We need a heavy-duty hydraulic manipulator arm on a wheeled stand for our forge and fettling lines. People still lift and turn awkward parts there by hand or on a chain. An operator will guide the arm from a desk. Our own maintenance and automation team will build about twelve a year, one for each line we convert, and will look after them too. They must be able to change the drives that lift the arm on site, without taking its joints apart.

It has to handle 80 kg at full reach and over its whole range, with the jaws at least 1.6 m from the swivel axis. The base and the hand should each turn at least 240 degrees, and the base should cover that in 10 seconds with the load out. The jaws should open at least 100 mm. If oil, power or a cable fails, nothing may drop, and that includes the part in the jaws. The stand gets moved between jobs with the arm empty. Keep its footprint within 1.6 by 0.85 m and the whole thing under 300 kg. It must be impossible to work the arm in a state where it could tip over. I'd also like a second mounting place on the stand, within reach of the jaws, with a simple work rest on it for now and the same bolt pattern as the arm.

Each line has a power pack giving 25 L/min at 210 bar, and the desk supplies 24 V and CAN. It's indoors, dusty and greasy, on a 250 mm concrete floor. Treat this as a premium tool: reliability comes before price, but don't spend money on looks.

---

**What 80 kg at arm's length asks for**

I lay out a reach of 1.83 m to the fingertips. The load then hangs 1.80 m from the swivel and 1.68 m from the shoulder. I estimate the upper arm at 35 kg, the forearm at 25, the wrist at 30 and the gripper at 7. The shoulder must hold 80 × 9.81 × 1.68 = 1.32 kN m for the load and about 0.84 for the arm, so 2.2 kN m. The elbow needs about 1.1 kN m and the wrist pitch 0.53.

**The stand cannot hold this by weight**

With the arm out sideways, the load hangs 1.28 m outside the castors and overturns with 80 × 1.28 = 102 kg m. Stand and arm together hold back only about 25. Ballast over the far castors, 0.60 m inside the tipping line, would need (102 − 25) / 0.60 = 128 kg just to balance. That takes 240 kg to about 370, past the limit. Outriggers would break the footprint.

So the castors only move the empty arm. For work, the stand is nutted to four M20 studs set in the floor. Each passes through a 33.7 × 4.5 pipe sleeve welded into the 80 × 80 × 4 tube, which keeps the nuts from crushing it. A switch beside each stud is pressed by the lower washer. All four lie in series with the desk's stop button, so without studs there is neither current nor oil.

**Cylinders where the load hangs, vanes where the joint must turn far**

A vane actuator at the shoulder, with the swivel's bore and a margin of 1.5, would need a chamber about 200 mm wide. With its covers it comes to nearly 300 mm, on an arm 164 mm wide. A cylinder fits between the plates. At the swivel and roll the choice reverses: a cylinder on a crank cannot give 240 degrees, and a single vane gives 270. Yaw gets a double vane, whose rotor also carries oil onward to the hand.

| Axis | Needs | Has, rated |
|---|---|---|
| Shoulder, level | 2.2 kN m | 43.6 kN × 133 mm = 5.8, at the 140 bar set below |
| Shoulder, at the top | 0.88 kN m | 43.6 kN × 23 mm = 1.0, at the same 140 bar |
| Elbow, stretched | 1.1 kN m | 37 kN × 44 mm = 1.6 |
| Pitch, worst end | 0.53 kN m | 23.5 kN × 33 mm = 0.77 |
| Yaw, hand upright | about 0.3 kN m | 1.0 |

The swivel's vane gives 21 × 90 × (52² − 34²) / 2 = 1.46 kN m at 210 bar, 1.3 rated. Against about 375 kg m² it reaches 35 degrees a second in 0.2 s. The roll's rated 380 N m holds 80 kg up to 0.48 m off its axis.

**Pivots that let the rod pass**

At the top of its travel the shoulder rod's axis passes 23 mm from the pivot axis. A through shaft of 40 and a rod of 30 would need 35. So this pivot has two stub trunnions, pressed into the cheeks and screwed, and the elbow and wrist pitch use the same ones. They run in full-complement roller bearings rated 69 kN static; the shoulder cylinder's 65 kN puts about 33 on each.

The shoulder cylinder's rear pin spans the 124 mm between the arm plates. Its bending moment is 32.7 kN × 60 mm = 1.96 kN m, which gives 312 MPa at 40 mm diameter and 740 at 30. It is 40, in through-hardened 42CrMo4. The cheeks at the turret lug stand closer, and a 30 mm pin sees 457 MPa there.

**Plates, drums and tubes for twelve a year**

Castings would need patterns for a dozen parts a year, and their bores would still have to be machined. The upper arm and forearm are therefore pairs of milled 7075 plates, tied by sheet covers. The upper arm's plates are 20 mm thick. That houses 17 of the bearing's 21 mm, and in the near plate leaves 6 mm either side of the 8 mm feed drillings.

Vane stators are milled from S355, with corner radii that an end mill can cut. Rotors are 42CrMo4, turned with a full collar that is milled down to hub and vane. PTFE blades on rubber cord bridge the gaps of 0.2 mm at the tip and 0.05 mm at the ends. Barrels are honed S355 tube; the shoulder's wall is 8 mm, 4.85 mm in the thread reliefs, and 4 mm behind the end O-rings, where it sees 21 × 63 / 8 = 165 MPa. Rods are chromed 42CrMo4. The stand is sawn and laser-cut S235, welded.

**Jaws that stay parallel**

A 40 mm piston pulls a yoke that works two cranks; outer links keep the jaws parallel. They open 120 mm. Nearly shut, the rated 18.5 kN gives 9.25 × 24.5 × cos 25° / (75 × cos 10°) = 2.8 kN a jaw. Holding 80 kg by friction needs a coefficient of 785 / 5,600 = 0.14, so the hardened 420 jaws are cross-serrated, with vees for round work. Greasy steel can give less than that, so their hold on such parts is to be tested at 80 kg; parts that slip need jaws shaped to them.

**Locks against dropping**

A friction brake at the shoulder would have to hold 2.2 kN m directly, as there is no gearing to help it. Instead, a sandwich plate under each of the seven servo valves carries two lock valves. They open only while a 2 W pilot valve has current. Loss of 24 V, a blown fuse or a pulled bus cable shuts them. A burst valve in each port of the three arm cylinders covers its hose.

**Oil and wires**

Supply and return enter the upper arm's side and feed a manifold with the shoulder, elbow and pitch valves. Ten hoses leave it. Two reach the yaw stator; beyond that all oil runs in drillings, so no hose has to follow the yaw or the roll. Combs under the covers hold the hoses and cables that pass the shoulder, elbow and wrist pitch inside the arm.

Four two-axis boards sit along the arm on one bus cable. Their plugs have five, four or eight pins by duty, so a lead cannot go into a socket of another kind. Valves, sensors, encoders, bearings, seals, castors and hose ends are bought.

**Building it and getting a cylinder out**

The stand is welded and coated first. The swivel unit and turret cheeks follow, then the upper arm's far plate, the manifold, the finished forearm and wrist, and the near plate. The shoulder and elbow cylinders go in from below.

Their rear pins draw out to the far side once one keeper is off, so the feed joints on the near side stay closed. The wrist cylinder lifts out through the forearm's top. With the pitch at 22 degrees, its front pin passes notches in the far knuckle and cheek. The gripper comes off with six M6 screws.

**Check against the brief**

- 80 kg over the whole range: to be tested, with the stand on its studs. The table covers it, but at the 140 bar limit set below the shoulder has only 43.6 kN × 23 mm = 1.0 kN m at the top, against 0.88 before the gripper's lock and accumulator, or a brake, add their weight; the sum must be redone with them before release.
- Reach 1.6 m: met, 1.83 m.
- Turning 240 degrees: met, 270 at base and hand. The base covers 240 in about 7 s, with the arm lifted clear of the work rest.
- Jaw opening 100 mm: met, 120.
- Footprint: met for the stand, about 1.45 × 0.74 m with the castors turned outward; the parked arm can overhang it.
- Mass under 300 kg: met by estimate, about 240; to be weighed.
- Nothing drops: missed for a slow hose leak and for the grip; the rest to be tested. The locks shut the oil in, but vane seals can leak, and a hose that leaks less than the burst valves' 18 L/min lets its cylinder sink. The grip rests on oil trapped behind the roll's rotary seals, with no spring or accumulator to keep it up. The arm cylinders' locks must move onto the cylinders, with no hose between, and the gripper needs its own lock and accumulator, which add weight and must be bled before it comes off. If the yaw or roll creeps under load, it needs a spring-set brake.
- No work while it can tip: met for missing studs and for lower nuts over 1.5 mm slack, as the plungers stand 2 mm out of their plates and close after 0.5; missed for less slack, the upper nuts and the resin's hold, which the switches do not see and which must be checked at each set-up. Nor does anything force the arm into a stable pose before the nuts come off: even empty, stretched out over the rear it would tip the stand on its castors. The anchor plates must be thicker, so that the lower switches close only as the washers seat. Each upper washer needs a switch that its weight alone cannot close, and each stud a pull test once set, to a load still to be worked out. The upper nuts need locked lids, whose key comes free only with the arm pinned in a folded pose, yet to be worked out, that is stable on the castors. The model that follows has none of these cures for dropping and tipping, and they hold up its release, the brake too if the test shows creep.
- Second place: met. It has the same base plate, 1,130 mm from the swivel, with an aluminium post. The jaws reach its top tilted about 60 degrees down. The post stands in the way of a low, stretched arm, so the operator must lift over it.
- Lifting drives changed with the joints left together: met, for all three cylinders.
- Dust and grease: to be tested. Lip seals, O-rings and rod wipers guard the arm's bearings and cylinders, but the cylinders' eye bushes and the gripper's linkage are open, and need seals or covers if grit wears them.
- Price: not costed.

Three weak spots remain. A blocked lift at 210 bar with the arm low makes 65.5 kN × 133 mm = 8.7 kN m at the shoulder, and about four times the rated moment on the stand. I estimate the beams at about 70 MPa when rated, so that would take them past their 235 MPa yield. The heaviest lift needs about 121 bar, at the top, so the cross-port reliefs in the shoulder's lock plate are set to 140 bar. That leaves a blocked lift 43.6 kN × 133 mm = 5.8 kN m, and the beams about 185 MPa. Whether their welds and 34 mm stud holes bear that, and the fatigue of daily lifts, has still to be worked out; if they don't, the tube needs a thicker wall. The setting must be proven at the servo valve's full flow before the first loaded run. The plate must be ordered with its reliefs between the servo valve and the locks: on the cylinder's side, one that weeps would let the held arm sink.

The shoulder's 11 L/min runs at 15 m/s through 4 mm drillings and at 26 m/s through the 3 mm bores of the hose ends; its pressure loss and heating are to be tested. All seven actuators at full speed would want about 33 L/min, so a 25 L/min pack cannot run them all at full speed at once; the controllers must share out its flow.

design.py (build123d, millimetres) builds the pieces and their assembly, and ends with product, the parts list, where each made piece names the folder of its shop programs. Its other words: bodies: what moves as one, the first standing still; joins: how the copies of a body hold; joints: a tree, each at 0 in the pose drawn; stops: copies that meet at the end of a range; loops: pins that close a linkage; cables: drawn only; order: each copy with the way it comes from, and how far; show: about six seconds of the product at work; yearly: how many are made in a year; spec: the ratings, loads, sizes and flows of such a product; drives: what moves each axis; tools: tool points with their payload. Part 1 of 5:

FILE: design.py
"""Heavy-duty servo-hydraulic manipulator: six axes and a parallel gripper, on a wheeled stand."""

import functools
import math
from collections import defaultdict

from build123d import *


# ---------------------------------------------------------------- plane geometry


def polar(radius, degrees):
    return radius * math.cos(math.radians(degrees)), radius * math.sin(math.radians(degrees))


def bolt_circle(radius, count, start=0):
    return [polar(radius, start + 360 * k / count) for k in range(count)]


def corners(x, y, centre=(0, 0)):
    return [(centre[0] + i * x, centre[1] + j * y) for i in (-1, 1) for j in (-1, 1)]


def level(points, z):
    return [(x, y, z) for x, y in points]


def turned_by(point, degrees, origin=(0, 0)):
    x, y = polar(math.hypot(*point), math.degrees(math.atan2(point[1], point[0])) + degrees)
    return origin[0] + x, origin[1] + y


def facing(point, way, x=None):
    """A place at point whose z looks along way."""
    return Location(Plane(origin=point, x_dir=x, z_dir=way) if x else Plane(origin=point, z_dir=way))


def tangent(a, b):
    """Ends and outward angle of the straight between two corner circles (x, y, radius) of an anticlockwise outline."""
    out = math.degrees(math.atan2(b[1] - a[1], b[0] - a[0]) + math.asin((a[2] - b[2]) / math.dist(a[:2], b[:2]))) - 90
    return turned_by((a[2], 0), out, a[:2]), turned_by((b[2], 0), out, b[:2]), out


def edge_place(outline, k, along):
    """A place on straight k of an outline, so far from its start: x runs along the edge, z looks outward."""
    start, end, out = tangent(outline[k], outline[(k + 1) % len(outline)])
    return facing((*turned_by((along, 0), out + 90, start), 0), (*polar(1, out), 0), (*polar(1, out + 90), 0))


UP, DOWN, AHEAD, BACK, LEFT, RIGHT = (0, 0, 1), (0, 0, -1), (1, 0, 0), (-1, 0, 0), (0, 1, 0), (0, -1, 0)

# ---------------------------------------------------------------- axes: angles as the arm stands, and how far each moves from there
SWIVEL, SWIVEL_RANGE = -65, (-160, 110)
SHOULDER, ELBOW, PITCH = 46, -71, 22  # their cylinders' strokes give them 100, 110 and 100 degrees
YAW, YAW_RANGE = 15, (-70, 40)
ROLL_RANGE = (-135, 135)
SHOULDER_AT = (120, 454)  # ahead of the swivel axis, above the floor
UPPER_ARM, FOREARM = 690, 435
YAW_AT = (156, -15)  # from the pitch axis

# ---------------------------------------------------------------- screws, seals and oil ways
PITCHES = {2.5: 0.45, 3: 0.5, 4: 0.7, 5: 0.8, 6: 1, 8: 1.25, 10: 1.5, 12: 1.75, 16: 2}
CLEARANCE = {2.5: 2.7, 4: 4.5, 5: 5.5, 6: 6.6, 8: 9, 10: 11, 12: 13.5, 16: 17.5}
HEAD = {2.5: (4.5, 2), 3: (5.5, 2.5), 4: (7, 3), 5: (8.5, 4), 6: (10, 5), 8: (13, 6), 10: (16, 8), 12: (18, 10), 16: (24, 14)}  # ISO 4762: diameter, key
COUNTERBORE = {4: (8, 4.5), 6: (10.6, 7), 8: (14, 9), 10: (17.5, 11), 12: (20, 13), 16: (26, 17)}  # diameter, depth
# All cap screws are class 12.9; they and the pivot nuts are set with thread lock.
LEAD = 0.6  # lead-in chamfer
BREAK = 0.4  # on cut edges that lie open to the hand
DOWEL_FIT = 0.02  # reamed so much under size where a dowel is pressed in, and so much over where it slips
OIL, FEED = 4, 8  # drillings
PORT_POINT = 13.7  # from the mouth of a hose port to the point of its tap drill
PLUGS, PLUG_SUNK = {3.3: (4, 4), 6: (7, 7.5), 7: (8, 8.5), 9: (10, 11)}, 0.5  # by drilling: diameter and length of its expander plug, which stands on a step
CLOCK_DOWEL, CLOCK_DOWEL_IN = (4, 12), 7  # clocks a cover or a sensor's cap; so much of it is pressed in
SMALL_RING, LARGE_RING, RING_DEPTH = 8, 12, 1.15  # recesses for O-rings of 1.5 cord
VALVE_PORT, VALVE_SCREWS, VALVE_HOLE = 6.1, corners(11.9, 13.1), 3.5  # ISO 10372 size 01: A and B along x, P and T along y
VALVE_PIN_AT, VALVE_PIN, VALVE_PIN_HOLE = (-7.1, 7.1), (2, 1.8), (2.5, 2.2)  # its locating pin lies beside P, which is at +y; diameters and lengths
LOCK_PLATE, VALVE_FLANGE, SENSORS_AT, PILOT_AT = (31, 64, 18), 5, {"A": (-8, 24.5), "B": (8, 24.5)}, (0, -25.5)
VANE_GAP, VANE_PLAY = 0.2, 0.05
VANE_GROOVE, VANE_CORE, VANE_GROOVE_PAST = 5.5, 1.5, 0.5  # a shallow groove with a round floor: its width, the corners of the solid core inside it, and how far it runs into a rotor's hub
BLADE_RIM, BLADE_PLAY, BLADE_TIP = 2.5, 0.05, 0.1  # PTFE in the groove bridges the gaps: a U round a rotor's vane, a strip along a fixed one
CUSHION, CUSHION_ROOM = 4, 3.4  # the rubber cord under it, which the oil spreads further: free and squeezed
GROOVE_DEPTH = BLADE_RIM + CUSHION_ROOM  # from the face that the seal runs on
LAND_CRUSH = 0.02  # each spigot is ground so much longer than its seat: the screws clamp its face on the seat's floor and on the fixed vanes' ends
HUB_SEAL_HEIGHT, HUB_SEAL_DEPTH = 3, 2.6  # face seals cover the hubs' ends, and meet the blades
DUST_SEAL, DUST_RECESS = 4, 4.5  # lip seals outside the greased taper bearings, which lie so deep
SHIM = 0.5  # DIN 988, at the bearing cones: picked at assembly to centre each rotor in its play, and to preload its bearings
FIXED_VANE, ROTOR_ROOT = 12, 5  # half angle of the wedge; radius
SEAL_PLAY = 0.2  # on the diameter, where a shaft passes its seal's lands

# ---------------------------------------------------------------- stand
TUBE, TUBE_WALL, TUBE_CORNER = 80, 4, 6
PAD, PAD_THICK, PAD_OPENING, STATIONS = 260, 25, 116, (0, 1130)
FOOT_LENGTH, END_CAP = 700, 4
CASTOR_PAD = (80, 90, 20)
CASTOR_HEIGHT, CASTOR_WHEEL, CASTOR_TREAD, CASTOR_TRAIL, CASTOR_PLATE, CASTOR_SCREWS = 116, 80, 30, 28, (76, 4), corners(30, 30)
CASTOR_TRAILS, CASTOR_PEDAL = (0, 90, 0, 90), (72, 12, 25)  # how each fork stands; length, width and tilt of its brake
TUBE_Z = CASTOR_HEIGHT + CASTOR_PAD[2] + TUBE / 2
PAD_Z = TUBE_Z + TUBE / 2
BASE_TOP = PAD_Z + 2 * PAD_THICK
BEAM_LENGTH = STATIONS[1] + PAD - 2 * TUBE
BASE_SCREWS = corners(108, 78) + corners(78, 108)  # M16
FOOT_SCREWS, FOOT_DOWELS, FOOT_SPIGOT = bolt_circle(48, 8, 22.5), bolt_circle(48, 2), (70, 20)  # M10 and 10 mm
REST_NECK, REST_RING, REST_POST, REST_SPIGOT = (114, 28), (128, 58), (116, 96), (50, 8)
# Each tube is held on an M20 floor stud, between two nuts on plate washers of 100 x 100 x 12; the lower washer presses a switch.
ANCHOR_AT = {"Beam": -375, "Cross foot": -180}  # from the tube's middle
ANCHOR_SLEEVE, ANCHOR_WALL, ANCHOR_SEAT = 33.7, 4.5, 34  # EN 10220 pipe and its hole; it keeps the nuts from crushing the tube
ANCHOR_PLATE, ANCHOR_HOLE = (60, 136, 6), 24  # makes good the drilled underside, and is the lower washer's stop; ISO 273 coarse for M20
SWITCH_AT, SWITCH_THREAD = 36, (12, 1)  # from the stud toward the tube's middle
LEAD_HOLE_AT = {"Beam": -525, "Cross foot": 200}  # a beam's switch lead crosses to the cross foot here
ANCHOR_SOCKET_AT, SOCKET_THREAD = 100, (16, 1.5)  # under each cross foot

# ---------------------------------------------------------------- vane actuators
# outside, bore, hub, shaft, chamber width, cover spigot (diameter, length), cover, bearing (bore, outside, width)
SWIVEL_D, SWIVEL_BORE, SWIVEL_HUB, SWIVEL_SHAFT, SWIVEL_WIDTH, SWIVEL_SPIGOT, SWIVEL_COVER = 144, 104, 68, 60, 90, (108, 8), 38
SWIVEL_BEARING, SWIVEL_NUT, SWIVEL_SHIM = (60, 95, 23), (60, 80, 11), (60, 75)
SWIVEL_VANE, SWIVEL_ROOT, HUB_SEAL = 22, 8.5, (SWIVEL_SHAFT, SWIVEL_HUB)
SWIVEL_HALF = SWIVEL_WIDTH / 2 + SWIVEL_SPIGOT[1]
SWIVEL_FACE = SWIVEL_HALF + SWIVEL_COVER
SWIVEL_SEAT = SWIVEL_FACE - DUST_RECESS  # back of each bearing's cone
SWIVEL_FOOT, SWIVEL_FOOT_BOSS, SWIVEL_SOCKET = (124, 26), 80, 32
SWIVEL_TAPER, SWIVEL_PRESS, SWIVEL_JACK = 1 / 20, 0.08, 12  # the foot's screws draw it cold up a taper until it seats, so tight; a screw in its middle pushes it off
SWIVEL_Z = BASE_TOP + SWIVEL_FOOT[1] + 2 + SWIVEL_FACE
SWIVEL_TOP = SWIVEL_FACE + 11.5
SWIVEL_CIRCLE = 62
SWIVEL_SCREWS, SWIVEL_CAP_SCREWS, SWIVEL_CAP_DOWELS = bolt_circle(SWIVEL_CIRCLE, 10), bolt_circle(SWIVEL_CIRCLE, 5, 18), [polar(SWIVEL_CIRCLE, a) for a in (198, 342)]
SWIVEL_END_SCREWS, SWIVEL_END_DOWEL = bolt_circle(21, 6), [(0, 9.7)]  # M12; the dowel clocks the foot before the taper grips
SWIVEL_SEAL = (6, 5, 68)  # from the chamber, width, groove diameter
SWIVEL_CAP, SWIVEL_CAP_CABLE = 28, Rot(0, 0, 72) * facing((SWIVEL_D / 2, 0, 9.5), AHEAD)
TONGUE, VALVE_BOSS, SWIVEL_PORTS, SWIVEL_DRILLING = 118, (38, 86), (76, 10), 40

YAW_D, YAW_BORE, YAW_HUB, YAW_SHAFT, YAW_WIDTH, YAW_SPIGOT, YAW_COVER = 116, 84, 56, 45, 64, (88, 6), 45
YAW_BEARING, YAW_SHIM, YAW_HUB_SEAL, YAW_CABLE_BORE = (45, 75, 20), (45, 55), (YAW_SHAFT, YAW_HUB), 12
YAW_VANE, YAW_ROOT = 14, 6.5
YAW_HALF = YAW_WIDTH / 2 + YAW_SPIGOT[1]
YAW_FACE = YAW_HALF + YAW_COVER
YAW_SEAT = YAW_FACE - DUST_RECESS
YAW_SOCKET, YAW_REAR = 12, 70
YAW_LOBES, YAW_LOBE, YAW_HOLLOW, YAW_SPLINE_PRESS = 6, (16, 6.4), (22.2, 4.2), 0.03  # a lobed spline on each end of the rotor drives its arm: circle and radius of lobes and hollows
YAW_SEALS, YAW_SEAL, YAW_GROOVE = (5.5, 17.5), (4, 52), (13.5, 4, 50)  # places from the chamber; width, diameter; oil groove's middle, width, diameter
YAW_CIRCLE = 51
YAW_SCREWS, YAW_COVER_DOWEL = bolt_circle(YAW_CIRCLE, 8, 22.5), [(YAW_CIRCLE, 0)]
YAW_END_OIL, *YAW_END_SCREWS = bolt_circle(YAW_LOBE[0], YAW_LOBES)  # one lobe carries the oil, the others an M6 each
YAW_MOUNT, YAW_PORTS, YAW_CROSS = corners(47, 26), 27, 13  # (y, z) of its screws; y of the hose ports; depth of their cross drillings
YAW_LINKS, YAW_LINK_ANGLE = 12, 22.5  # drillings that join opposite chambers
YAW_LINK_KNEE = YAW_HUB / 2 * math.tan(math.radians(YAW_LINK_ANGLE))  # one of each pair runs along the vanes, the other at 45 degrees to them
YAW_LINK_SPOT, YAW_LINK_SPOT_DEPTH = 5, 1.5  # each starts on a spot face in the hub
YAW_RING = (60, 92, 5)  # the encoder ring, ordered to fit this hub
READER, READER_GAP = (10, 23, 7), 0.3
READER_AT = -(YAW_RING[1] + READER[0]) / 2 - READER_GAP
READER_SCREWS = [(READER_AT, -8), (READER_AT, 8)]
ARM_BOSS, ARM_THICK, ARM_HALF = 8, 22, 56
ARM_TOP = YAW_FACE + ARM_BOSS + ARM_THICK
ARM_MID = ARM_TOP - ARM_THICK / 2
ARM_SCREWS = (-44, -26, 26, 44)
GUARD = (10, 8, 75)  # thick, hollow, half angle of the cable's opening

# the roll unit's pieces lie along their own z, measured from the yaw axis; their x is up, their y to the right
ROLL_BLOCK, ROLL_CORNER, ROLL_BORE, ROLL_HUB, ROLL_SPIGOT = 150, 26, 108, 68, (111, 4)
ROLL_PLATE_Z, ROLL_STATOR_Z, ROLL_COVER_Z, ROLL_COVER_END, ROLL_NOSE_END, TOOL_FACE = 60, 90, 122, 154, 192, 217
ROLL_VANE, ROLL_ROOT, ROLL_WIDTH = 24, 4.5, ROLL_COVER_Z - ROLL_STATOR_Z - 2 * ROLL_SPIGOT[1]
ROLL_JOURNAL, ROLL_BEARING, ROLL_SHIM = 60, (55, 80, 17), (55, 68)  # both journals are alike, so that the oil gives no thrust
ROLL_BUSH, ROLL_REAR_SEAL = (ROLL_JOURNAL, 65, 20), 3  # the bush lies in the oil, between hub seal and rear seal
ROLL_BUSH_Z = ROLL_STATOR_Z + ROLL_SPIGOT[1] - HUB_SEAL_DEPTH - ROLL_BUSH[2]
ROLL_ENCODER_Z, ROLL_WALL_Z, ROLL_TAIL, ROLL_REAR_SEAL_Z = 59.5, 65.5, 66, 68
ROLL_SEALS, ROLL_SEAL, ROLL_GROOVE = [ROLL_COVER_Z + z for z in (1, 14.5, 25.3)], (3, 66), (3, 72)
ROLL_VALVES = ((ROLL_STATOR_Z + ROLL_COVER_Z) / 2, (ROLL_COVER_Z + ROLL_COVER_END) / 2)
ROLL_SCREWS, ROLL_CORNER_SCREWS, ROLL_DOWEL = bolt_circle(66, 10, -90)[1:], corners(55, 55), [polar(68, 108)]
ROLL_PLATE_CORNERS = [(ARM_TOP - 3, 3 - ROLL_BLOCK / 2, 3), (ARM_TOP - 3, ARM_HALF - 3, 3), (ROLL_BLOCK / 2 - ROLL_CORNER, ROLL_BLOCK / 2 - ROLL_CORNER, ROLL_CORNER)]  # its upper half
ROLL_RING, ROLL_RING_GROOVE = (114, 2), (2.8, 1.5)
GALLERY, GALLERY_Z, RISER_FROM, RISER_START, RISER_END = (7.5, -68), 75, 86, (ARM_TOP, -57.5), (12, -67)
CHANNEL, CHANNEL_WIDTH, CHANNEL_DEPTH = [(ARM_TOP + 6, -13), (92, -13), (76, 0), (56, 0), (0, -56), (0, -82)], 10, 6
NOSE_D, NOSE_RECESS, NOSE_SCREWS = 110, 2, bolt_circle(47.5, 8, 22.5)
NOSE_RIM, FLANGE_BOSS = 84, 70  # the rim holds the dust seal, and runs in a groove round the flange's boss
ROLL_END = ROLL_NOSE_END + 5
ROLL_END_OIL, TOOL_OIL, ROLL_END_DOWELS = [(0, -19.5), (0, 19.5)], [(0, -26), (0, 26)], [(-19, 0), (19, 0)]
ROLL_END_SCREWS = [polar(17.5, a) for a in (40, 140, 220, 320)]
TOOL_RECESS, TOOL_CIRCLE = (80, 3), 47  # tool face: 80 H7, six M6 on a 94 circle
TOOL_SCREWS, TOOL_DOWEL = [polar(TOOL_CIRCLE, a + b) for a in (0, 180) for b in (-25, 0, 25)], [polar(TOOL_CIRCLE, 90)]  # above and below the gripper's plates, where a key reaches them
VALVE_BOX, VALVE_BOX_ROOM, VALVE_BOX_SCREWS, VALVE_BOX_GRIP, VALVE_BOX_CABLE = (76, 96, 58), (70, 70, 55), corners(16, 42), 32, 44
GROMMET = (5.5, 12, 15)  # bore, seat, flange; it is slit, and the leads' plugs pass its seat

# ---------------------------------------------------------------- pitch joints; links lie along their x, with z toward the viewer's side
CHEEK_IN, CHEEK, TURRET_IN, PLATE_IN, PLATE = 40, 20, 34, 62, 20
CHEEK_OUT, PLATE_OUT = CHEEK_IN + CHEEK, PLATE_IN + PLATE
CHEEK_R, PLATE_R, PLATE_BEVEL = 40, 48, 2
PIVOT_BEARING, PIVOT_NUT, PIVOT_SHOULDER, PIVOT_BORE = (40, 68, 21), (40, 58, 9), 3, 61  # cylindrical rollers, which give no thrust; each bearing's ribs hold its link one way
PIVOT_RIBS, PIVOT_RACE, PIVOT_RIB = (50.3, 57.7), 61.7, 4  # NCF 3008: diameters of the inner and outer ribs and of the outer race; a rib's width
PIVOT_SPACER = (50, PLATE_IN + PIVOT_SHOULDER - CHEEK_OUT)  # the nut clamps the inner ring on it; it is ground at assembly, to leave the link 0.05 of end float
PIVOT_RING, PIVOT_RING_SUNK = (69, 3.5), 1  # an O-ring shuts the gap between cheek and plate
TRUNNION, TRUNNION_HEAD, TRUNNION_PRESS = 42, (72, 10), 0.06
TRUNNION_SEAT, TRUNNION_SCREWS, TRUNNION_GRIP = 16, bolt_circle(29, 6), 3.5  # M6 through its head
TRUNNION_END = PLATE_IN + PIVOT_SHOULDER + PIVOT_BEARING[2] + PIVOT_NUT[2]
MAGNET, MAGNET_CUP = (8, 3), (16, 6)  # the cup keeps the steel shaft out of the field
ENCODER, ENCODER_SCREWS = (26, 62, 5.5, 2), [(0, -27), (0, 27)]  # body, over the ears, thick, ears
CAP_R, CAP_HEIGHT, CAP_ROOM, CAP_DEPTH, CAP_TAIL, CAP_TAIL_END = 46, 28, 33, 19, 58, 86
CAP_STEP, CAP_STEP_AT, LINK_CAP_END, LINK_CAP_WALL, CAP_GRIP = 8, 17, 76, 6, 12
SPARE_ENTRY = facing((LINK_CAP_END, 0, 9), AHEAD)  # for a tool's cable, in the end of each link cap; a rubber plug shuts it
CAP_CIRCLE, CAP_RECESS = 39.5, (PIVOT_BEARING[1] + 0.4, PIVOT_SHOULDER + PIVOT_BEARING[2] - PLATE + 0.2)  # the recess takes the end of the bearing
CAP_SCREWS, CAP_DOWELS = [polar(CAP_CIRCLE, a) for a in (70, 180, 290)], [polar(CAP_CIRCLE, a) for a in (125, 235)]
CABLE_HOLE_AT, CABLE_HOLE = 58, 14
BOARD, BOARD_THICK, BOARD_CORNER, BOARD_SCREWS, BOARD_AT = 44, 1.6, 2, corners(18.5, 18.5), 57
BOARD_PLUGS = {"bus in": (-7, 18), "bus out": (7, 18), "valve 1": (-18, 0), "valve 2": (18, 0), "encoder 1": (-7, -18), "encoder 2": (7, -18)}

# ---------------------------------------------------------------- cylinders
LARGE_BORE, SMALL_BORE, ROD, BARREL_WALL = 63, 50, 30, 6
PIN, BUSH, EYE_R, EYE_WIDTH, EYE_NECK, SLEEVE = 30, 34, 26, 40, 42, 38
PIN_BOSS, PIN_GROOVE = 27, (28, 8)
PIN_WAY, PULLER = PIN + 0.6, (8, 16)  # the wrist cylinder's pins are drawn to the far side through this way, by a thread in their ends
LONG_PIN, LONG_BUSH, LONG_EYE_R, LONG_SLEEVE = 40, 44, 28, 46  # across the upper arm
LONG_PIN_SEAT, LONG_PIN_FLAT = 16, 12  # it ends in the near plate; a keeper on the far plate lies in a step of its other end
CAP_FACE, CAP_FLOOR, HEAD_THICK, SKIRT, SKIRT_WALL, FLAT = 24, 40, 16, 23, 5, 2
BARREL_OUTSIDE = {LARGE_BORE: 79, SMALL_BORE: 69}  # between its threaded ends
GLAND, GLAND_PILOT, GLAND_SCREWS = (67, 13), 2.5, bolt_circle(27, 4, 45)
PORT_AT, SET_SCREWS = 7, {"shoulder": -30, "elbow": -60, "pitch": 110, "pitch barrel": 75}
BANJO_ANGLES = {"shoulder": (-20, -160), "elbow": (-20, 160), "pitch": (160, 170)}  # of the hoses, from the rod
NOSE, NOSE_GROOVE, RELIEF = 8, (3, 2.65, 1.55), 3.15
PISTON, PISTON_SEAL, PISTON_RELIEF, ROD_THREAD, ROD_STUD = 24, (6, 4), (6, 1), 20, 20  # the relief lets the oil in at each end of the stroke
ROD_SEAL, WIPER = (36, 5), (40, 5, 8)  # outside and height; the wiper's over its lip too
SHOULDER_PIN, SHOULDER_LUG = (322, -42), (40, -127)  # on the upper arm; on the turret, from the shoulder axis
ELBOW_PIN, ELBOW_LUG = (364, -90), polar(80, -19)  # on the upper arm; on the forearm
WRIST_PIN, WRIST_LUG = (70, 120), polar(55, 87)  # on the forearm; on the wrist
KEEPER_AT = Location(Plane((Vector(SHOULDER_PIN) + Vector(ELBOW_PIN)) / 2, Vector(ELBOW_PIN) - Vector(SHOULDER_PIN), UP))
KEEPER, KEEPER_SCREWS = (math.dist(SHOULDER_PIN, ELBOW_PIN) - 2 * LONG_PIN_FLAT - 0.4, 60), [(0, -20), (0, 20)]
EYES = {  # where each rod's eye lies on the link that carries the barrel, by the joint's travel
    "shoulder": lambda a: turned_by(SHOULDER_LUG, -SHOULDER - a),
    "elbow": lambda a: turned_by(ELBOW_LUG, ELBOW + a, (UPPER_ARM, 0)),
    "pitch": lambda a: turned_by(WRIST_LUG, PITCH + a, (FOREARM, 0)),
}
PINS = {"shoulder": SHOULDER_PIN, "elbow": ELBOW_PIN, "pitch": WRIST_PIN}
BORES = {"shoulder": LARGE_BORE, "elbow": SMALL_BORE, "pitch": SMALL_BORE}
SPANS = {"shoulder": (297, 455), "elbow": (271, 402), "pitch": (342, 427)}  # from pin to pin, shut and at full stroke
BARRELS = {j: long - short + PISTON for j, (short, long) in SPANS.items()}
STOP_TUBE = BARRELS["elbow"] - BARRELS["pitch"]  # the wrist's cylinder has the elbow's barrel, and a shorter stroke
BARRELS["pitch"] += STOP_TUBE
RODS = {j: SPANS[j][0] - EYE_NECK - CAP_FLOOR - PISTON for j in PINS}  # between their shoulders


def swing(name, span):
    """How far a joint has moved when its cylinder has this length."""
    angle = 0
    for _ in range(20):
        here, there = (math.dist(PINS[name], EYES[name](a)) for a in (angle, angle + 0.01))
        angle += 0.01 * (span - here) / (there - here)
    return round(angle, 2)


RANGES = {j: sorted(swing(j, span) for span in SPANS[j]) for j in PINS}  # the pistons are the stops

# ---------------------------------------------------------------- turret, upper arm and forearm: outlines as corner circles (x, y, radius)
TURRET_MID = SWIVEL_Z - SHOULDER_AT[1]
TURRET_OUTLINE = [(0, 0, CHEEK_R), (-42, -22, 6), (-42, -118, 6), (*SHOULDER_LUG, PIN_BOSS)]
TURRET_SCREWS, TURRET_DOWELS = [(-14, -47), (-37, -58), (-14, -68), (-37, -80), (-14, -89)], [(-33, -36), (-26, -107)]  # M10 and 16 mm
UPPER_OUTLINE = [(0, 0, PLATE_R), (268, -100, 30), (388, -100, 30), (612, -47, 30), (UPPER_ARM, 0, PLATE_R), (502, 33, 30)]
UPPER_POCKETS, POCKET_DEPTH = ([(96, 22, 11), (96, -46, 11), (262, -96, 11), (262, 28, 11)], [(456, 32, 11), (456, -84, 11), (600, -48, 11), (600, 26, 11)]), 8
UPPER_PANEL, PANEL_DEPTH = [(444, 2, 11), (432, -62, 11), (516, -36, 11), (562, 16, 11)], 1.5  # a shallow relief in the outer face
COVER = 4
BACK_COVER, BACK_COVER_SCREWS = (400, 158), [(x, y) for x in (-189, -63, 63, 189) for y in (-72, 72)]
BACK_COVER_AT, BACK_COVER_OPENING = edge_place(UPPER_OUTLINE, 5, 206), (96, 52)
TIE, TIE_SCREWS = (112, 158), corners(44, 72)
TIES_AT = [edge_place(UPPER_OUTLINE, 1, 60), edge_place(UPPER_OUTLINE, 4, 126)]
CLAMP, CLAMP_SCREWS, BACK_CLAMP_AT = (16, 110, 14), [(0, -49), (0, 49)], 162  # combs that hold hoses and cables to the covers
CLAMP_SLOTS = {"hose": (8, 7.6, (-38, -18, 18, 38)), "cable": (3.5, 3.4, (-8, 0, 8))}  # width, depth, places
BOX, BOX_ROOM, BOX_AT, BOX_BEVEL = (140, 84, 38), (104, 60, 29), 82, 6
BOX_SCREWS, BOX_BOARDS, BOX_SOCKET_Z = corners(61, 28), (-26, 26), 14
MANIFOLD, MANIFOLD_AT, STATION_PITCH = (80, 38), (395, 19), 38
P_GALLERY, T_GALLERY, GALLERY_D = (-8, 30), (8, 17), 7  # along the arm, and depth under the valves
MANIFOLD_SCREWS, MANIFOLD_DOWELS = [(-24, 6.5), (-24, 30), (24, 17)], [(-34, 6), (34, 6)]  # M8 round the galleries, and 6 mm
OUTLET = 23.5  # leaves room for a spanner between the hose ends
# hose ports as (end of the block, depth, z, and the z at which their drilling ends)
OUTLETS = {"shoulder A": (-1, 17, OUTLET, 28), "shoulder B": (-1, 17, 2 * OUTLET, 47), "swivel P": (-1, 30, 0, 0), "swivel T": (-1, 17, -19, -19),
           "elbow A": (1, 29, 0, -1), "elbow B": (1, 29, OUTLET, 14), "pitch A": (1, 29, -2 * OUTLET, -47), "pitch B": (1, 29, -OUTLET, -25),
           "wrist P": (1, 30, 2 * OUTLET, 47), "wrist T": (1, 8, 1.5 * OUTLET, 35)}
FEED_PORTS = [(MANIFOLD_AT[0] + P_GALLERY[0], -32), (MANIFOLD_AT[0] + T_GALLERY[0], -2)]
FEED_THREAD = (16.66, 1.337)  # G3/8
PORT_CAP, PORT_CAP_OUTLINE = 20, [(350, -62, 54), (406, -4, 20), (374, 0, 12)]
PORT_CAP_SCREWS = [turned_by((44, 0), a, PORT_CAP_OUTLINE[0][:2]) for a in (8, 73, 105, 188, 222, 254, 338)]
FORE_PLATE = 16
FORE_OUTLINE = [(-19, 84, 10), (136, 33, 30), (270, 22, 40), (319, -41, -30), (374, -14, 7), (385, 75, 7), (335, 117, -20), (272, 96, 30), (123, 116, 40), (-9, 126, 20)]
FORE_TIE, FORE_TIE_SCREWS = (96, 148), corners(36, 68)
TOP_TIE, TOP_TIE_SCREWS = (80, 148), corners(26, 68)
FORE_TIE_AT, TOP_TIE_AT = edge_place(FORE_OUTLINE, 1, 66), edge_place(FORE_OUTLINE, 8, 90)
FRONT_COVER, FRONT_COVER_SCREWS, FRONT_COVER_AT = (70, 150), [(x, y) for x in range(-20, 31, 10) for y in (-68, 68)], edge_place(FORE_OUTLINE, 5, 24)  # it ends short of the wrist's lever
ELBOW_OUTLINE = [(0, 0, CHEEK_R), (*ELBOW_LUG, PIN_BOSS), (150, 34, 14), (150, 70, 14), (*WRIST_PIN, PIN_BOSS), (2, 116, 14)]
ELBOW_SCREWS, ELBOW_DOWELS = [(4, 112), (36, 78), (92, 62), (148, 36), (148, 68)], [(10, 88), (122, 42)]
KNUCKLE_OUTLINE = [(FOREARM, 0, CHEEK_R), (366, 56, 14), (286, 70, 14), (286, 12, 14)]
KNUCKLE_SCREWS, KNUCKLE_DOWELS = [(288, 14), (288, 68), (364, 54), (364, 2)], [(306, 40), (366, 28)]

# ---------------------------------------------------------------- wrist
WRIST_FRONT = YAW_AT[0] - YAW_REAR
WRIST_PLATE, WRIST_TOP, WRIST_BOTTOM = 20, 82, -98
WRIST_BACK = WRIST_FRONT - WRIST_PLATE
WRIST_OUTLINE = [(0, 0, PLATE_R), (WRIST_FRONT - 5, -63, 5), (WRIST_FRONT - 5, 45, 5)]
WRIST_SCREWS, WRIST_DOWELS = [(WRIST_BACK + WRIST_PLATE / 2, y) for y in (-56, -15, 39)], [(WRIST_BACK + WRIST_PLATE / 2, y) for y in (-29, 25)]
WRIST_WINDOW, WRIST_CABLE_WAY, WRIST_CABLE_AT = ((68, 35), (34, 76)), (24, 44), (53, 0)  # the window is a cross, and stays narrow between the stator's screws
LEVER_HALF, LEVER_SLOT_END, LEVER_SCREW_Z, LEVER_SCREWS = 33, 34, 26.5, corners(17, 22, (53, 0))
LEVER_OUTLINE = [(*WRIST_LUG, PIN_BOSS - 1), (WRIST_BACK - 1, 25, 1), (WRIST_BACK - 1, 81, 1)]

# ---------------------------------------------------------------- gripper: the jaws open along y
GRIP_FLANGE_END, GRIP_BODY_END, GRIP_BODY = 228, 267, (50, 70)
GRIP_BORE, GRIP_ROD, GRIP_FLOOR, GRIP_PLUG, GRIP_PLUG_D, GRIP_PISTON, GRIP_BOSS = 40, 18, 256, 7, 41, 14, (22, 2)
GRIP_PIN_LENGTHS = (70, 80)  # through jaws and plates: their ends stand proud
GRIP_SEAL, GRIP_THREAD, GRIP_PIN, GRIP_BUSH, FINGER_BUSH = (259.5, 24, 4), 14, 10, 12, 15
CRANK_AT, LINK_AT, LINK, LINK_WIDTH, LINK_R, CRANK_R = (292, 34), (284, 55), 75, 49, 8.5, 10
FINGER, FINGER_SHUT, FINGER_MID = 8, -10, 15  # angles of the links
LEVER, LEVER_R, LEVER_NECK = 24.5, 7, (16.5, 10.9, 6.5)  # to the crank's round nose; its neck's hollows: along, aside, radius
YOKE_HALF, YOKE_WALL, YOKE_WEB, YOKE_ROOT = 13.5, 7, 4, 6.2  # the rod's head has a groove for each nose, and slides between the plates
YOKE_GROOVE = 2 * LEVER_R + 0.2  # the play outlasts the hardening
GRIP_POCKET, GRIP_POCKET_AT, GRIP_POCKET_DEPTH = (30, 24), 250, 1.5  # in the near side of the body
GRIP_PLATE, GRIP_PLATE_SCREWS = 11, corners(12, 28, (248, 0))  # the plates butt against the flange, which takes the piston's pull
GRIP_PLATE_OUTLINE = [(GRIP_FLANGE_END + 4, -36, 4), (LINK_AT[0], -LINK_AT[1], 11), (CRANK_AT[0], -CRANK_AT[1], 14), (*CRANK_AT, 14), (*LINK_AT, 11), (GRIP_FLANGE_END + 4, 36, 4)]
JAW_LINK = (LINK_AT[0] - CRANK_AT[0], LINK_AT[1] - CRANK_AT[1])
JAW_FACE = CRANK_AT[1] + polar(LINK, FINGER_SHUT)[1]
JAW_WIDTH, JAW_TIP, JAW_TAPER_FROM, JAW_LENGTH, JAW_SLOT_END = 60, 28, 22, 68, 14
JAW_OUTLINE = [(0, 10 - JAW_FACE, 10), (JAW_LENGTH - 3, 3 - JAW_FACE, 3), (20, 14, 8), (*JAW_LINK, 9)]
JAW_TOOTH, JAW_PITCH = 1.5, 4  # crossed vee grooves as (place, depth); the two deep ones centre round work
JAW_ACROSS = [(40, 7)] + [(x + k * JAW_PITCH, JAW_TOOTH) for x in (18, 50) for k in range(4)]
JAW_ALONG = [(0, 4)] + [(s * (6.5 + k * JAW_PITCH), JAW_TOOTH) for s in (-1, 1) for k in range(5)]


def yoke_x(angle):
    return CRANK_AT[0] + LEVER * math.sin(math.radians(angle - FINGER_MID))


GRIP_BACK = TOOL_FACE - TOOL_RECESS[1]
YOKE_AT = round(yoke_x(FINGER_SHUT) - GRIP_BACK - GRIP_PLUG - 0.5)  # from the piston's rear end


# ---------------------------------------------------------------- features
FROM_FACE = (Align.CENTER, Align.CENTER, Align.MIN)
record = {}  # of the piece in work: its turned profile, its shape before drilling, and its holes


def piece(make):
    """Builds a piece once, and keeps the record of its features with it for the shop."""

    @functools.cache
    @functools.wraps(make)
    def built():
        record.clear()
        record.update(profile=None, undrilled=None, holes=[])
        part = make()
        part.profile, part.holes, part.undrilled = record["profile"], record["holes"], record["undrilled"] or part
        return part

    return built


def outline(circles):
    """A sketch of straights and arcs round corner circles (x, y, radius), anticlockwise; a negative radius is hollow."""
    runs = [tangent(a, b) for a, b in zip(circles, circles[1:] + circles[:1])]
    with BuildSketch() as sketch:
        with BuildLine():
            for (x, y, radius), before, after in zip(circles, runs[-1:] + runs, runs):
                turn = (after[2] - before[2]) % 360 - (360 if radius < 0 else 0)
                ThreePointArc(before[1], turned_by((radius, 0), before[2] + turn / 2, (x, y)), after[0])
                Line(after[0], after[1])
        make_face()
    return sketch.sketch


def section(*points):
    """The half section of a turned piece, from (diameter, z) corners; a third number chamfers that corner."""
    profile = []
    for k, (d, z, *bevel) in enumerate(points):
        for other in (points[k - 1], points[(k + 1) % len(points)]) if bevel else ():
            share = bevel[0] / math.dist((d / 2, z), (other[0] / 2, other[1]))
            profile.append((d / 2 + (other[0] - d) / 2 * share, z + (other[1] - z) * share))
        profile += [] if bevel else [(d / 2, z)]
    record["profile"] = profile
    with BuildSketch(Plane.XZ) as sketch:
        with BuildLine():
            Polyline(*profile, close=True)
        make_face()
    return sketch.sketch


def groove(land, floor, start, end):
    """The four corners of a square groove in a section."""
    return (land, start), (floor, start), (floor, end), (land, end)


@functools.cache
def cutter(steps):
    """The room of a hole, from (diameter, depth) corners."""
    with BuildPart() as room:
        with BuildSketch(Plane.XZ):
            with BuildLine():
                Polyline((0, -1), (steps[0][0] / 2, -1), *[(d / 2, z) for d, z in steps], *[(0, steps[-1][1])] * (steps[-1][0] > 0), close=True)
            make_face()
        revolve(axis=Axis.Z)
    return room.part


def hole(part, points, along, steps, *operations):
    """Cuts a hole at each point, and records the operations that make it."""
    way, room = Vector(along).normalized(), cutter(steps)
    record["undrilled"] = record["undrilled"] or part.part
    record["holes"] += [dict(operation, at=tuple(Vector(p)), along=tuple(way)) for operation in operations for p in points]
    with Locations(*[facing(p, way) for p in points]):
        add(room, mode=Mode.SUBTRACT)


def drill_end(d, depth, through):
    """The floor of a drilled hole, and its operation."""
    return ((d, depth + 1),) if through else ((d, depth), (0, depth + 0.3 * d)), dict(kind="drill", d=d, depth=depth + through, through=through)


def drilled(part, points, along, d, depth, through=False):
    hole(part, points, along, *drill_end(d, depth, through))


def drilled_to(part, start, end, d, sunk=0):
    """An oil way from one point to another; it may begin so far in, at the floor of a wider hole."""
    way = (Vector(end) - Vector(start)).normalized()
    drilled(part, [Vector(start) + way * sunk], way, d, math.dist(start, end) - sunk)


def reamed(part, points, along, d, depth, through=False):
    pilot, lead = (round(d) - under for under in ((0.2, 0.1) if d < 13 else (0.5, 0.15)))
    floor, drill = drill_end(pilot, depth + 1, through)
    steps = ((d, depth + 1),) if through else ((d, depth), (lead, depth), (lead, depth + 1), floor[-1])  # the reamer's lead, and the drill's point
    hole(part, points, along, steps, drill, dict(kind="ream", d=round(d, 2), depth=depth + through, through=through))


def tapped(part, points, along, d, depth, pitch=None, through=False, core=None, deep=None):
    pitch = pitch or PITCHES[d]
    core = core or round(d - pitch + 0.001, 2 if d < 3 else 1)
    floor, drill = drill_end(core, deep or depth + 2 * pitch, through)
    steps = ((d, depth + 1),) if through else ((d, depth), (core, depth), *floor)
    hole(part, points, along, steps, drill, dict(kind="tap", d=d, depth=depth + through, pitch=pitch, through=through))


def recessed(part, points, along, d, depth):
    hole(part, points, along, ((d, depth),), dict(kind="recess", d=d, depth=depth))


def spot_faced(part, start, end, d, depth):
    """A flat floor, square to the oil way from start to end, where that enters a slope."""
    way = (Vector(end) - Vector(start)).normalized()
    recessed(part, [Vector(start) - way * depth], way, d, 2 * depth)


def broken(part, points, along, d):
    """Breaks the edge of a hole's mouth."""
    hole(part, points, along, ((d + 6 * BREAK, -2 * BREAK), (d - BREAK, 1.5 * BREAK)), dict(kind="break", d=d, depth=BREAK))


def counterbored(part, points, along, size, thick, depth=None):
    """For an ISO 4762 screw."""
    d, depth = COUNTERBORE[size][0], depth or COUNTERBORE[size][1]
    floor, drill = drill_end(CLEARANCE[size], thick, True)
    hole(part, points, along, ((d, depth), (CLEARANCE[size], depth), *floor), drill, dict(kind="recess", d=d, depth=depth))


def seat(part, points, along, d, depth, through=False):
    """A bore of H7 with its lead-in."""
    depth += 0.5 * through
    hole(part, points, along, ((d + 2 * LEAD, 0), (d, LEAD), (d, depth)), dict(kind="seat", d=d, depth=depth, through=through))


def plugged(part, ways):
    """Oil ways (mouth, end, diameter) whose mouths are shut by expander plugs."""
    for mouth, end, d in ways:
        step = PLUGS[d][1] + PLUG_SUNK
        drilled(part, [mouth], Vector(end) - Vector(mouth), PLUGS[d][0], step)
        drilled_to(part, mouth, end, d, step)


def clock_holes(part, points, along, pressed):
    """For the small dowels: tight in the one piece, and free in the other."""
    d, length = CLOCK_DOWEL
    reamed(part, points, along, d + (-DOWEL_FIT if pressed else DOWEL_FIT), (CLOCK_DOWEL_IN if pressed else length - CLOCK_DOWEL_IN) + 1)


def hose_port(part, points, along):
    tapped(part, points, along, 10, 9, pitch=1)  # M10x1, ISO 9974


def ringed(part, points, along, d=SMALL_RING):
    recessed(part, points, along, d, RING_DEPTH)


def on(place, points, z=0):
    return [tuple((place * Pos(x, y, z)).position) for x, y in points]


def way_of(place, way=UP):
    return tuple((place * Pos(*way)).position - place.position)


def valve_mount(part, place):
    """Four screws, and the hole for the locating pin."""
    tapped(part, on(place, VALVE_SCREWS), way_of(place, DOWN), 4, 8.5)
    drilled(part, on(place, [VALVE_PIN_AT]), way_of(place, DOWN), *VALVE_PIN_HOLE)


def bevel_outline(part, side, size):
    chamfer(part.faces().sort_by(Axis.Z)[-1 if side > 0 else 0].outer_wire().edges(), size)


def break_edges(part, side):
    """All edges of the top or the bottom face."""
    chamfer(part.faces().group_by(Axis.Z)[-1 if side > 0 else 0].edges(), BREAK)


def corners_near(shape, points):
    return [shape.vertices().sort_by_distance((x, y, 0))[0] for x, y in points]


# ---------------------------------------------------------------- stand
def underside(along):
    """A place on a tube's lower face, so far from its middle: z looks down, and y along the tube."""
    return facing((0, -TUBE / 2, along), RIGHT, AHEAD)


def square_tube(name, length, socket=False):
    with BuildPart() as tube:
        with BuildSketch():
            RectangleRounded(TUBE, TUBE, TUBE_CORNER)
            RectangleRounded(TUBE - 2 * TUBE_WALL, TUBE - 2 * TUBE_WALL, TUBE_CORNER - TUBE_WALL, mode=Mode.SUBTRACT)
        extrude(amount=length / 2, both=True)
        drilled(tube, [(0, -TUBE / 2, 0)], LEFT, 5, TUBE_WALL, True)  # vent for welding
        drilled(tube, [underside(ANCHOR_AT[name]).position], LEFT, ANCHOR_SEAT, TUBE, True)
        drilled(tube, [underside(LEAD_HOLE_AT[name]).position], LEFT, GROMMET[1], TUBE_WALL, True)
        tapped(tube, [underside(ANCHOR_AT[name] + SWITCH_AT).position], LEFT, SWITCH_THREAD[0], TUBE_WALL, SWITCH_THREAD[1], True)
        if socket:
            tapped(tube, [underside(ANCHOR_SOCKET_AT).position], LEFT, SOCKET_THREAD[0], TUBE_WALL, SOCKET_THREAD[1], True)
    return tube.part


@piece
def make_beam():
    return square_tube("Beam", BEAM_LENGTH)


@piece
def make_cross_foot():
    return square_tube("Cross foot", FOOT_LENGTH - 2 * END_CAP, socket=True)


@piece
def make_anchor_sleeve():
    with BuildPart() as sleeve:
        with BuildSketch():
            Circle(ANCHOR_SLEEVE / 2)
            Circle(ANCHOR_SLEEVE / 2 - ANCHOR_WALL, mode=Mode.SUBTRACT)
        extrude(amount=-TUBE)
    return sleeve.part


@piece
def make_anchor_plate():
    with BuildPart() as plate:
        with BuildSketch():
            RectangleRounded(*ANCHOR_PLATE[:2], 15)
            with GridLocations(0, SWITCH_AT, 1, 2):  # one hole passes the stud, the other the switch and its socket spanner
                Circle(ANCHOR_HOLE / 2, mode=Mode.SUBTRACT)
        extrude(amount=ANCHOR_PLATE[2])
    return plate.part


@piece
def make_end_cap():
    with BuildPart() as cap:
        with BuildSketch():
            RectangleRounded(TUBE - 2, TUBE - 2, TUBE_CORNER - 1)
        extrude(amount=END_CAP)
    return cap.part


@piece
def make_castor_pad():
    with BuildPart() as pad:
        with BuildSketch():
            RectangleRounded(*CASTOR_PAD[:2], 3)
        extrude(amount=CASTOR_PAD[2])
        tapped(pad, level(CASTOR_SCREWS, 0), UP, 8, CASTOR_PAD[2], through=True)
    return pad.part


@piece
def make_pad():
    with BuildPart() as pad:
        with BuildSketch():
            RectangleRounded(PAD, PAD, 4)
            Circle(PAD_OPENING / 2, mode=Mode.SUBTRACT)  # it drains the base
        extrude(amount=PAD_THICK)
        break_edges(pad, 1)
        break_edges(pad, -1)
        tapped(pad, level(BASE_SCREWS, PAD_THICK), DOWN, 16, PAD_THICK, through=True)
    return pad.part


@piece
def make_base_plate():
    with BuildPart() as plate:
        with BuildSketch():
            RectangleRounded(PAD, PAD, 4)
        extrude(amount=PAD_THICK)
        bevel_outline(plate, 1, PLATE_BEVEL)
        bevel_outline(plate, -1, PLATE_BEVEL)
        seat(plate, [(0, 0, PAD_THICK)], DOWN, FOOT_SPIGOT[0], PAD_THICK, True)
        counterbored(plate, level(BASE_SCREWS, PAD_THICK), DOWN, 16, PAD_THICK)
        counterbored(plate, level(FOOT_SCREWS, 0), UP, 10, PAD_THICK)  # sunk, so that the plate lies flat on a foundation too
        reamed(plate, level(FOOT_DOWELS, PAD_THICK), DOWN, 10 + DOWEL_FIT, PAD_THICK, True)
        broken(plate, level(BASE_SCREWS, PAD_THICK), DOWN, COUNTERBORE[16][0])
        broken(plate, level(BASE_SCREWS, 0), UP, CLEARANCE[16])
        broken(plate, level(FOOT_SCREWS, 0), UP, COUNTERBORE[10][0])
        broken(plate, [(0, 0, 0)], UP, FOOT_SPIGOT[0])
    return plate.part


@piece
def make_rest_ring():
    top, spigot = REST_NECK[1] + REST_RING[1], FOOT_SPIGOT[0] - 0.06
    with BuildPart() as ring:
        revolve(section((17.5, -REST_SPIGOT[1]), (spigot, -REST_SPIGOT[1], 1), (spigot, 0), (REST_NECK[0], 0, 1), (REST_NECK[0], REST_NECK[1]), (REST_RING[0], REST_NECK[1], 1), (REST_RING[0], top, 1),
                        (REST_SPIGOT[0], top, 1), (REST_SPIGOT[0], top - REST_SPIGOT[1] - 1), (17.5, top - REST_SPIGOT[1] - 1)), Axis.Z)
        tapped(ring, level(FOOT_SCREWS[::2], 0), UP, 10, 19)
    return ring.part


@piece
def make_rest_post():
    spigot = REST_SPIGOT[0] - 0.2
    with BuildPart() as post:
        revolve(section((0, -REST_SPIGOT[1]), (spigot, -REST_SPIGOT[1], 1), (spigot, 0), (REST_POST[0], 0, 1), (REST_POST[0], REST_POST[1], 4), (0, REST_POST[1])), Axis.Z)
        tapped(post, [(0, 0, -REST_SPIGOT[1])], UP, 16, 40)
    return post.part


# ---------------------------------------------------------------- vane actuators: what the three share
def chamber(bore, hub, root, angles):
    """The stator's room: its bore, less the fixed vanes. Its edges stay sharp, as a chamfer would join the chambers: a taper sleeve leads the blades in."""
    with BuildSketch() as room:
        Circle(bore / 2)
        for angle in angles:
            Polygon((0, 0), polar(bore, angle - FIXED_VANE), polar(bore, angle + FIXED_VANE), align=None, mode=Mode.SUBTRACT)
        Circle(hub / 2 + VANE_GAP)
        fillet(corners_near(room, [polar(bore / 2, a + s * FIXED_VANE) for a in angles for s in (-1, 1)]), root)  # room for the end mill, as the shop has no wire EDM
    return room.sketch

def root_port(bore, root, angle, side):
    """Where an oil way ends, in the hollow beside a fixed vane."""
    return polar(bore / 2 - root / 2, angle + side * (FIXED_VANE + 0.7 * math.degrees(math.asin(root / (bore / 2 - root)))))


def stator_grooves(part, hub, angles):
    """A groove is broached along the tip of each fixed vane, for its strip. The vane's ends need none: the covers clamp them."""
    record["undrilled"] = record["undrilled"] or part.part
    with BuildSketch() as grooves:
        with PolarLocations(hub / 2, len(angles), angles[0]):
            SlotOverall(2 * GROOVE_DEPTH, VANE_GROOVE)
    extrude(grooves.sketch, amount=2 * SWIVEL_WIDTH, both=True, mode=Mode.SUBTRACT)


def vane_height(bore, hub):
    """From the foot of a rotor vane's groove to the bore."""
    return (bore - hub) / 2 + VANE_GROOVE_PAST


def round_core(bore, hub, width, over):
    """The way of a rotor vane's seal, so far over the groove's floor: up one end from x = 0, along the tip, and down the other."""
    x, y = vane_height(bore, hub) - GROOVE_DEPTH + over, width / 2 - GROOVE_DEPTH + over
    with BuildLine() as way:
        FilletPolyline((0, -y), (x, -y), (x, y), (0, y), radius=VANE_CORE + over)
    return way.wire()


def vane_places(hub, angles):
    """At the foot of each rotor vane's groove: x runs outward, y along the shaft."""
    return [Rot(0, 0, angle) * Pos(hub / 2 - VANE_GROOVE_PAST, 0) * Rot(90, 0, 0) for angle in angles]


def vane_rotor(part, bore, hub, vane, width, angles, middle=0):
    """Cuts the rotor's collar down to the hub, leaving the vanes, and grooves each round its tip and ends."""
    with BuildSketch() as rotor:
        Circle(hub / 2)
        with PolarLocations(bore / 2, len(angles), angles[0]):
            Rectangle(bore - hub / 2, vane)
        fillet(corners_near(rotor, [turned_by((hub / 2, s * vane / 2), a) for a in angles for s in (-1, 1)]), ROTOR_ROOT)
    with BuildSketch(Plane.XY.offset(middle)) as waste:
        Circle(bore)
        add(rotor.sketch, mode=Mode.SUBTRACT)
    extrude(waste.sketch, amount=width / 2, both=True, mode=Mode.SUBTRACT)
    floor = round_core(bore, hub, width, 0)
    with BuildSketch(Plane.YZ) as profile:
        with Locations((GROOVE_DEPTH - width / 2, 0)):
            SlotOverall(2 * GROOVE_DEPTH, VANE_GROOVE, align=(Align.MAX, Align.CENTER))
    room = sweep(profile.sketch, floor, mode=Mode.PRIVATE)
    with Locations(*[Pos(0, 0, middle) * place for place in vane_places(hub, angles)]):
        add(room, mode=Mode.SUBTRACT)


def vane_blade(bore, hub, width):
    height = vane_height(bore, hub)
    with BuildPart() as blade:
        with BuildSketch() as rim:
            Rectangle(height - BLADE_RIM, width - 2 * BLADE_RIM, align=(Align.MIN, Align.CENTER))
            fillet(rim.vertices().group_by(Axis.X)[-1], VANE_CORE + CUSHION_ROOM)
        with BuildSketch() as shape:
            Rectangle(height - BLADE_TIP, width, align=(Align.MIN, Align.CENTER))
            add(rim.sketch, mode=Mode.SUBTRACT)
        extrude(shape.sketch, amount=(VANE_GROOVE - BLADE_PLAY) / 2, both=True)
    return blade.part


def vane_strip(width):
    """Its running face lies at z = 0."""
    with BuildPart() as strip:
        Box(VANE_GROOVE - BLADE_PLAY, width, BLADE_RIM, align=FROM_FACE)
    return strip.part


def hub_recess(land, seal, face=0):
    """In a cover's chamber face, with a sharp edge: a chamfer would join the two chambers."""
    return (land, face + HUB_SEAL_DEPTH), (seal[1], face + HUB_SEAL_DEPTH), (seal[1], face)


def spigot_with_ring(spigot):
    """A cover's spigot and its O-ring groove, from the chamber face at z = 0. Its edge is sharp, as a chamfer would join the chambers: the seat has the lead-in."""
    d = spigot[0] - 0.05
    return (d, 0), *groove(d, spigot[0] - 2 * RING_DEPTH, spigot[1] / 2 - 1, spigot[1] / 2 + 1), (d, spigot[1] + LAND_CRUSH)


# ---------------------------------------------------------------- swivel
SWIVEL_VALVE = facing((0, VALVE_BOSS[1], 0), LEFT, BACK)
SWIVEL_BOX = SWIVEL_VALVE * Rot(0, 0, 180)
SWIVEL_CONE = [SWIVEL_SHAFT - 0.02 - SWIVEL_TAPER * depth for depth in (0, SWIVEL_SOCKET - SHIM)]  # of the rotor: under the shim, and at its end


@piece
def make_swivel_foot():
    (d, high), spigot, boss, (mouth, end) = SWIVEL_FOOT, FOOT_SPIGOT[0] - 0.04, SWIVEL_FOOT_BOSS, (size - SWIVEL_PRESS for size in SWIVEL_CONE)
    top = SWIVEL_Z - SWIVEL_SEAT - BASE_TOP
    floor = top - SWIVEL_SOCKET
    with BuildPart() as foot:
        revolve(section((0, -FOOT_SPIGOT[1]), (spigot, -FOOT_SPIGOT[1], 1), (spigot, 0), (d, 0, 1), (d, high, 1), (boss, high), (boss, top - SHIM, LEAD), (mouth, top - SHIM, LEAD), (end, floor), (0, floor)), Axis.Z)
        counterbored(foot, level(SWIVEL_END_SCREWS, -FOOT_SPIGOT[1]), UP, 12, FOOT_SPIGOT[1] + floor)
        reamed(foot, level(SWIVEL_END_DOWEL, -FOOT_SPIGOT[1]), UP, CLOCK_DOWEL[0] + DOWEL_FIT, FOOT_SPIGOT[1] + floor, True)
        tapped(foot, [(0, 0, -FOOT_SPIGOT[1])], UP, SWIVEL_JACK, FOOT_SPIGOT[1] + floor, through=True)
        reamed(foot, level(FOOT_DOWELS, 0), UP, 10 - DOWEL_FIT, 16)
        tapped(foot, level(FOOT_SCREWS, 0), UP, 10, 19)
    return foot.part


@piece
def make_swivel_rotor():
    shaft, half, tip, end = SWIVEL_SHAFT - 0.02, SWIVEL_WIDTH / 2 - VANE_PLAY, SWIVEL_BORE - 2 * VANE_GAP, -SWIVEL_SEAT - SWIVEL_SOCKET
    with BuildPart() as rotor:
        revolve(section((0, end), (SWIVEL_CONE[1], end, 1), (shaft, -SWIVEL_SEAT - SHIM), (shaft, -half), (tip, -half), (tip, half), (shaft, half), *groove(shaft, shaft - 3, SWIVEL_SEAT - 5, SWIVEL_SEAT - 1),
                        (shaft, SWIVEL_TOP, 1.5), (0, SWIVEL_TOP)), Axis.Z)  # M60x2 at the top
        vane_rotor(rotor, SWIVEL_BORE, SWIVEL_HUB, SWIVEL_VANE, SWIVEL_WIDTH, [180])
        tapped(rotor, level(SWIVEL_END_SCREWS, end), UP, 12, 26)
        clock_holes(rotor, level(SWIVEL_END_DOWEL, end), UP, True)
        recessed(rotor, [(0, 0, SWIVEL_TOP)], DOWN, *MAGNET_CUP)
    return rotor.part


@piece
def make_swivel_stator():
    r, (boss, reach) = SWIVEL_D / 2, VALVE_BOSS
    with BuildPart() as stator:
        with BuildSketch() as block:
            Circle(r)
            Rectangle(TONGUE, 2 * TURRET_IN, align=(Align.MIN, Align.CENTER))
            Rectangle(2 * boss, reach, align=(Align.CENTER, Align.MIN))
            fillet(corners_near(block, [(63, -TURRET_IN), (63, TURRET_IN), (boss, 61), (-boss, 61)]), SWIVEL_ROOT)
            chamfer(corners_near(block, [(TONGUE, -TURRET_IN), (TONGUE, TURRET_IN), (boss, reach), (-boss, reach)]), 1)
            add(chamber(SWIVEL_BORE, SWIVEL_HUB, SWIVEL_ROOT, [90]), mode=Mode.SUBTRACT)
        extrude(amount=SWIVEL_HALF, both=True)
        bevel_outline(stator, 1, BREAK)
        bevel_outline(stator, -1, BREAK)
        for side in (1, -1):
            seat(stator, [(0, 0, side * SWIVEL_HALF)], (0, 0, -side), *SWIVEL_SPIGOT)
            tapped(stator, level(SWIVEL_SCREWS, side * SWIVEL_HALF), (0, 0, -side), 8, 19)
            tapped(stator, [(SHOULDER_AT[0] + x, side * TURRET_IN, y - TURRET_MID) for x, y in TURRET_SCREWS], (0, -side, 0), 10, 19)
            reamed(stator, [(SHOULDER_AT[0] + x, side * TURRET_IN, y - TURRET_MID) for x, y in TURRET_DOWELS], (0, -side, 0), 16 + DOWEL_FIT, 21)
            mouth = Vector(side * VALVE_PORT, reach)  # A and B, to the roots of the fixed vane
            drilled(stator, [mouth], Vector(root_port(SWIVEL_BORE, SWIVEL_ROOT, 90, -side)) - mouth, OIL, SWIVEL_DRILLING)
            port = (-boss, SWIVEL_PORTS[0], side * SWIVEL_PORTS[1])  # P and T
            hose_port(stator, [port], AHEAD)
            point = Vector(port) + Vector(PORT_POINT, 0, 0)  # the tap drill's point centres the slanted drilling
            way = Vector(1, port[1], side * (VALVE_PORT + 0.3)) - point
            drilled_to(stator, point - way.normalized() * OIL, point + way, OIL)
            drilled(stator, [(0, reach, side * VALVE_PORT)], RIGHT, VALVE_HOLE, reach - port[1] + 2)
        stator_grooves(stator, SWIVEL_HUB, [90])
        valve_mount(stator, SWIVEL_VALVE)
        tapped(stator, on(SWIVEL_BOX, VALVE_BOX_SCREWS), RIGHT, 4, 10)
    return stator.part


@piece
def make_swivel_cover():
    top, land, (seal_at, seal, seal_d) = SWIVEL_SPIGOT[1] + SWIVEL_COVER, SWIVEL_SHAFT + SEAL_PLAY, SWIVEL_SEAL
    shoulder = SWIVEL_SEAT - SWIVEL_WIDTH / 2 - SWIVEL_BEARING[2]
    with BuildPart() as cover:
        revolve(section(*hub_recess(land, HUB_SEAL), *spigot_with_ring(SWIVEL_SPIGOT), (SWIVEL_D, SWIVEL_SPIGOT[1] + LAND_CRUSH, LEAD), (SWIVEL_D, top, 1), (SWIVEL_BEARING[1], top, LEAD), (SWIVEL_BEARING[1], shoulder),
                        (84, shoulder), (84, shoulder - 2), (land, shoulder - 2, LEAD), *groove(land, seal_d, seal_at + seal, seal_at)), Axis.Z)
        counterbored(cover, level(SWIVEL_SCREWS, top), DOWN, 8, SWIVEL_COVER)
        tapped(cover, level(SWIVEL_CAP_SCREWS, top), DOWN, 4, 10)
        clock_holes(cover, level(SWIVEL_CAP_DOWELS, top), DOWN, True)
    return cover.part


@piece
def make_swivel_cap():
    with BuildPart() as cap:
        revolve(section((104, 0, LEAD), (SWIVEL_D, 0, 1), (SWIVEL_D, SWIVEL_CAP, 3), (0, SWIVEL_CAP), (0, CAP_DEPTH - 1), (104, CAP_DEPTH - 1)), Axis.Z)
        counterbored(cap, level(SWIVEL_CAP_SCREWS, SWIVEL_CAP), DOWN, 4, SWIVEL_CAP, SWIVEL_CAP - 12)
        tapped(cap, level(ENCODER_SCREWS, CAP_DEPTH - 1), UP, 3, 5.5)
        clock_holes(cap, level(SWIVEL_CAP_DOWELS, 0), UP, False)
        drilled(cap, on(SWIVEL_CAP_CABLE, [(0, 0)]), way_of(SWIVEL_CAP_CABLE, DOWN), GROMMET[1], 21, True)
    return cap.part


@piece
def make_swivel_blade():
    return vane_blade(SWIVEL_BORE, SWIVEL_HUB, SWIVEL_WIDTH)


@piece
def make_swivel_strip():
    return vane_strip(SWIVEL_WIDTH)


@piece
def make_valve_box():  # on the far side
    with BuildPart() as box:
        with BuildSketch():
            RectangleRounded(*VALVE_BOX[:2], 10)
        extrude(amount=VALVE_BOX[2])
        bevel_outline(box, 1, 1.5)
        with BuildSketch():
            RectangleRounded(*VALVE_BOX_ROOM[:2], 8.5)
        extrude(amount=VALVE_BOX_ROOM[2], mode=Mode.SUBTRACT)
        drilled(box, level(VALVE_BOX_SCREWS, 0), UP, CLEARANCE[4], VALVE_BOX_GRIP, True)
        recessed(box, level(VALVE_BOX_SCREWS, VALVE_BOX[2]), DOWN, COUNTERBORE[4][0], VALVE_BOX[2] - VALVE_BOX_GRIP)
        drilled(box, [(0, -VALVE_BOX[1] / 2, VALVE_BOX_CABLE)], LEFT, GROMMET[1], (VALVE_BOX[1] - VALVE_BOX_ROOM[1]) / 2, True)
    return box.part
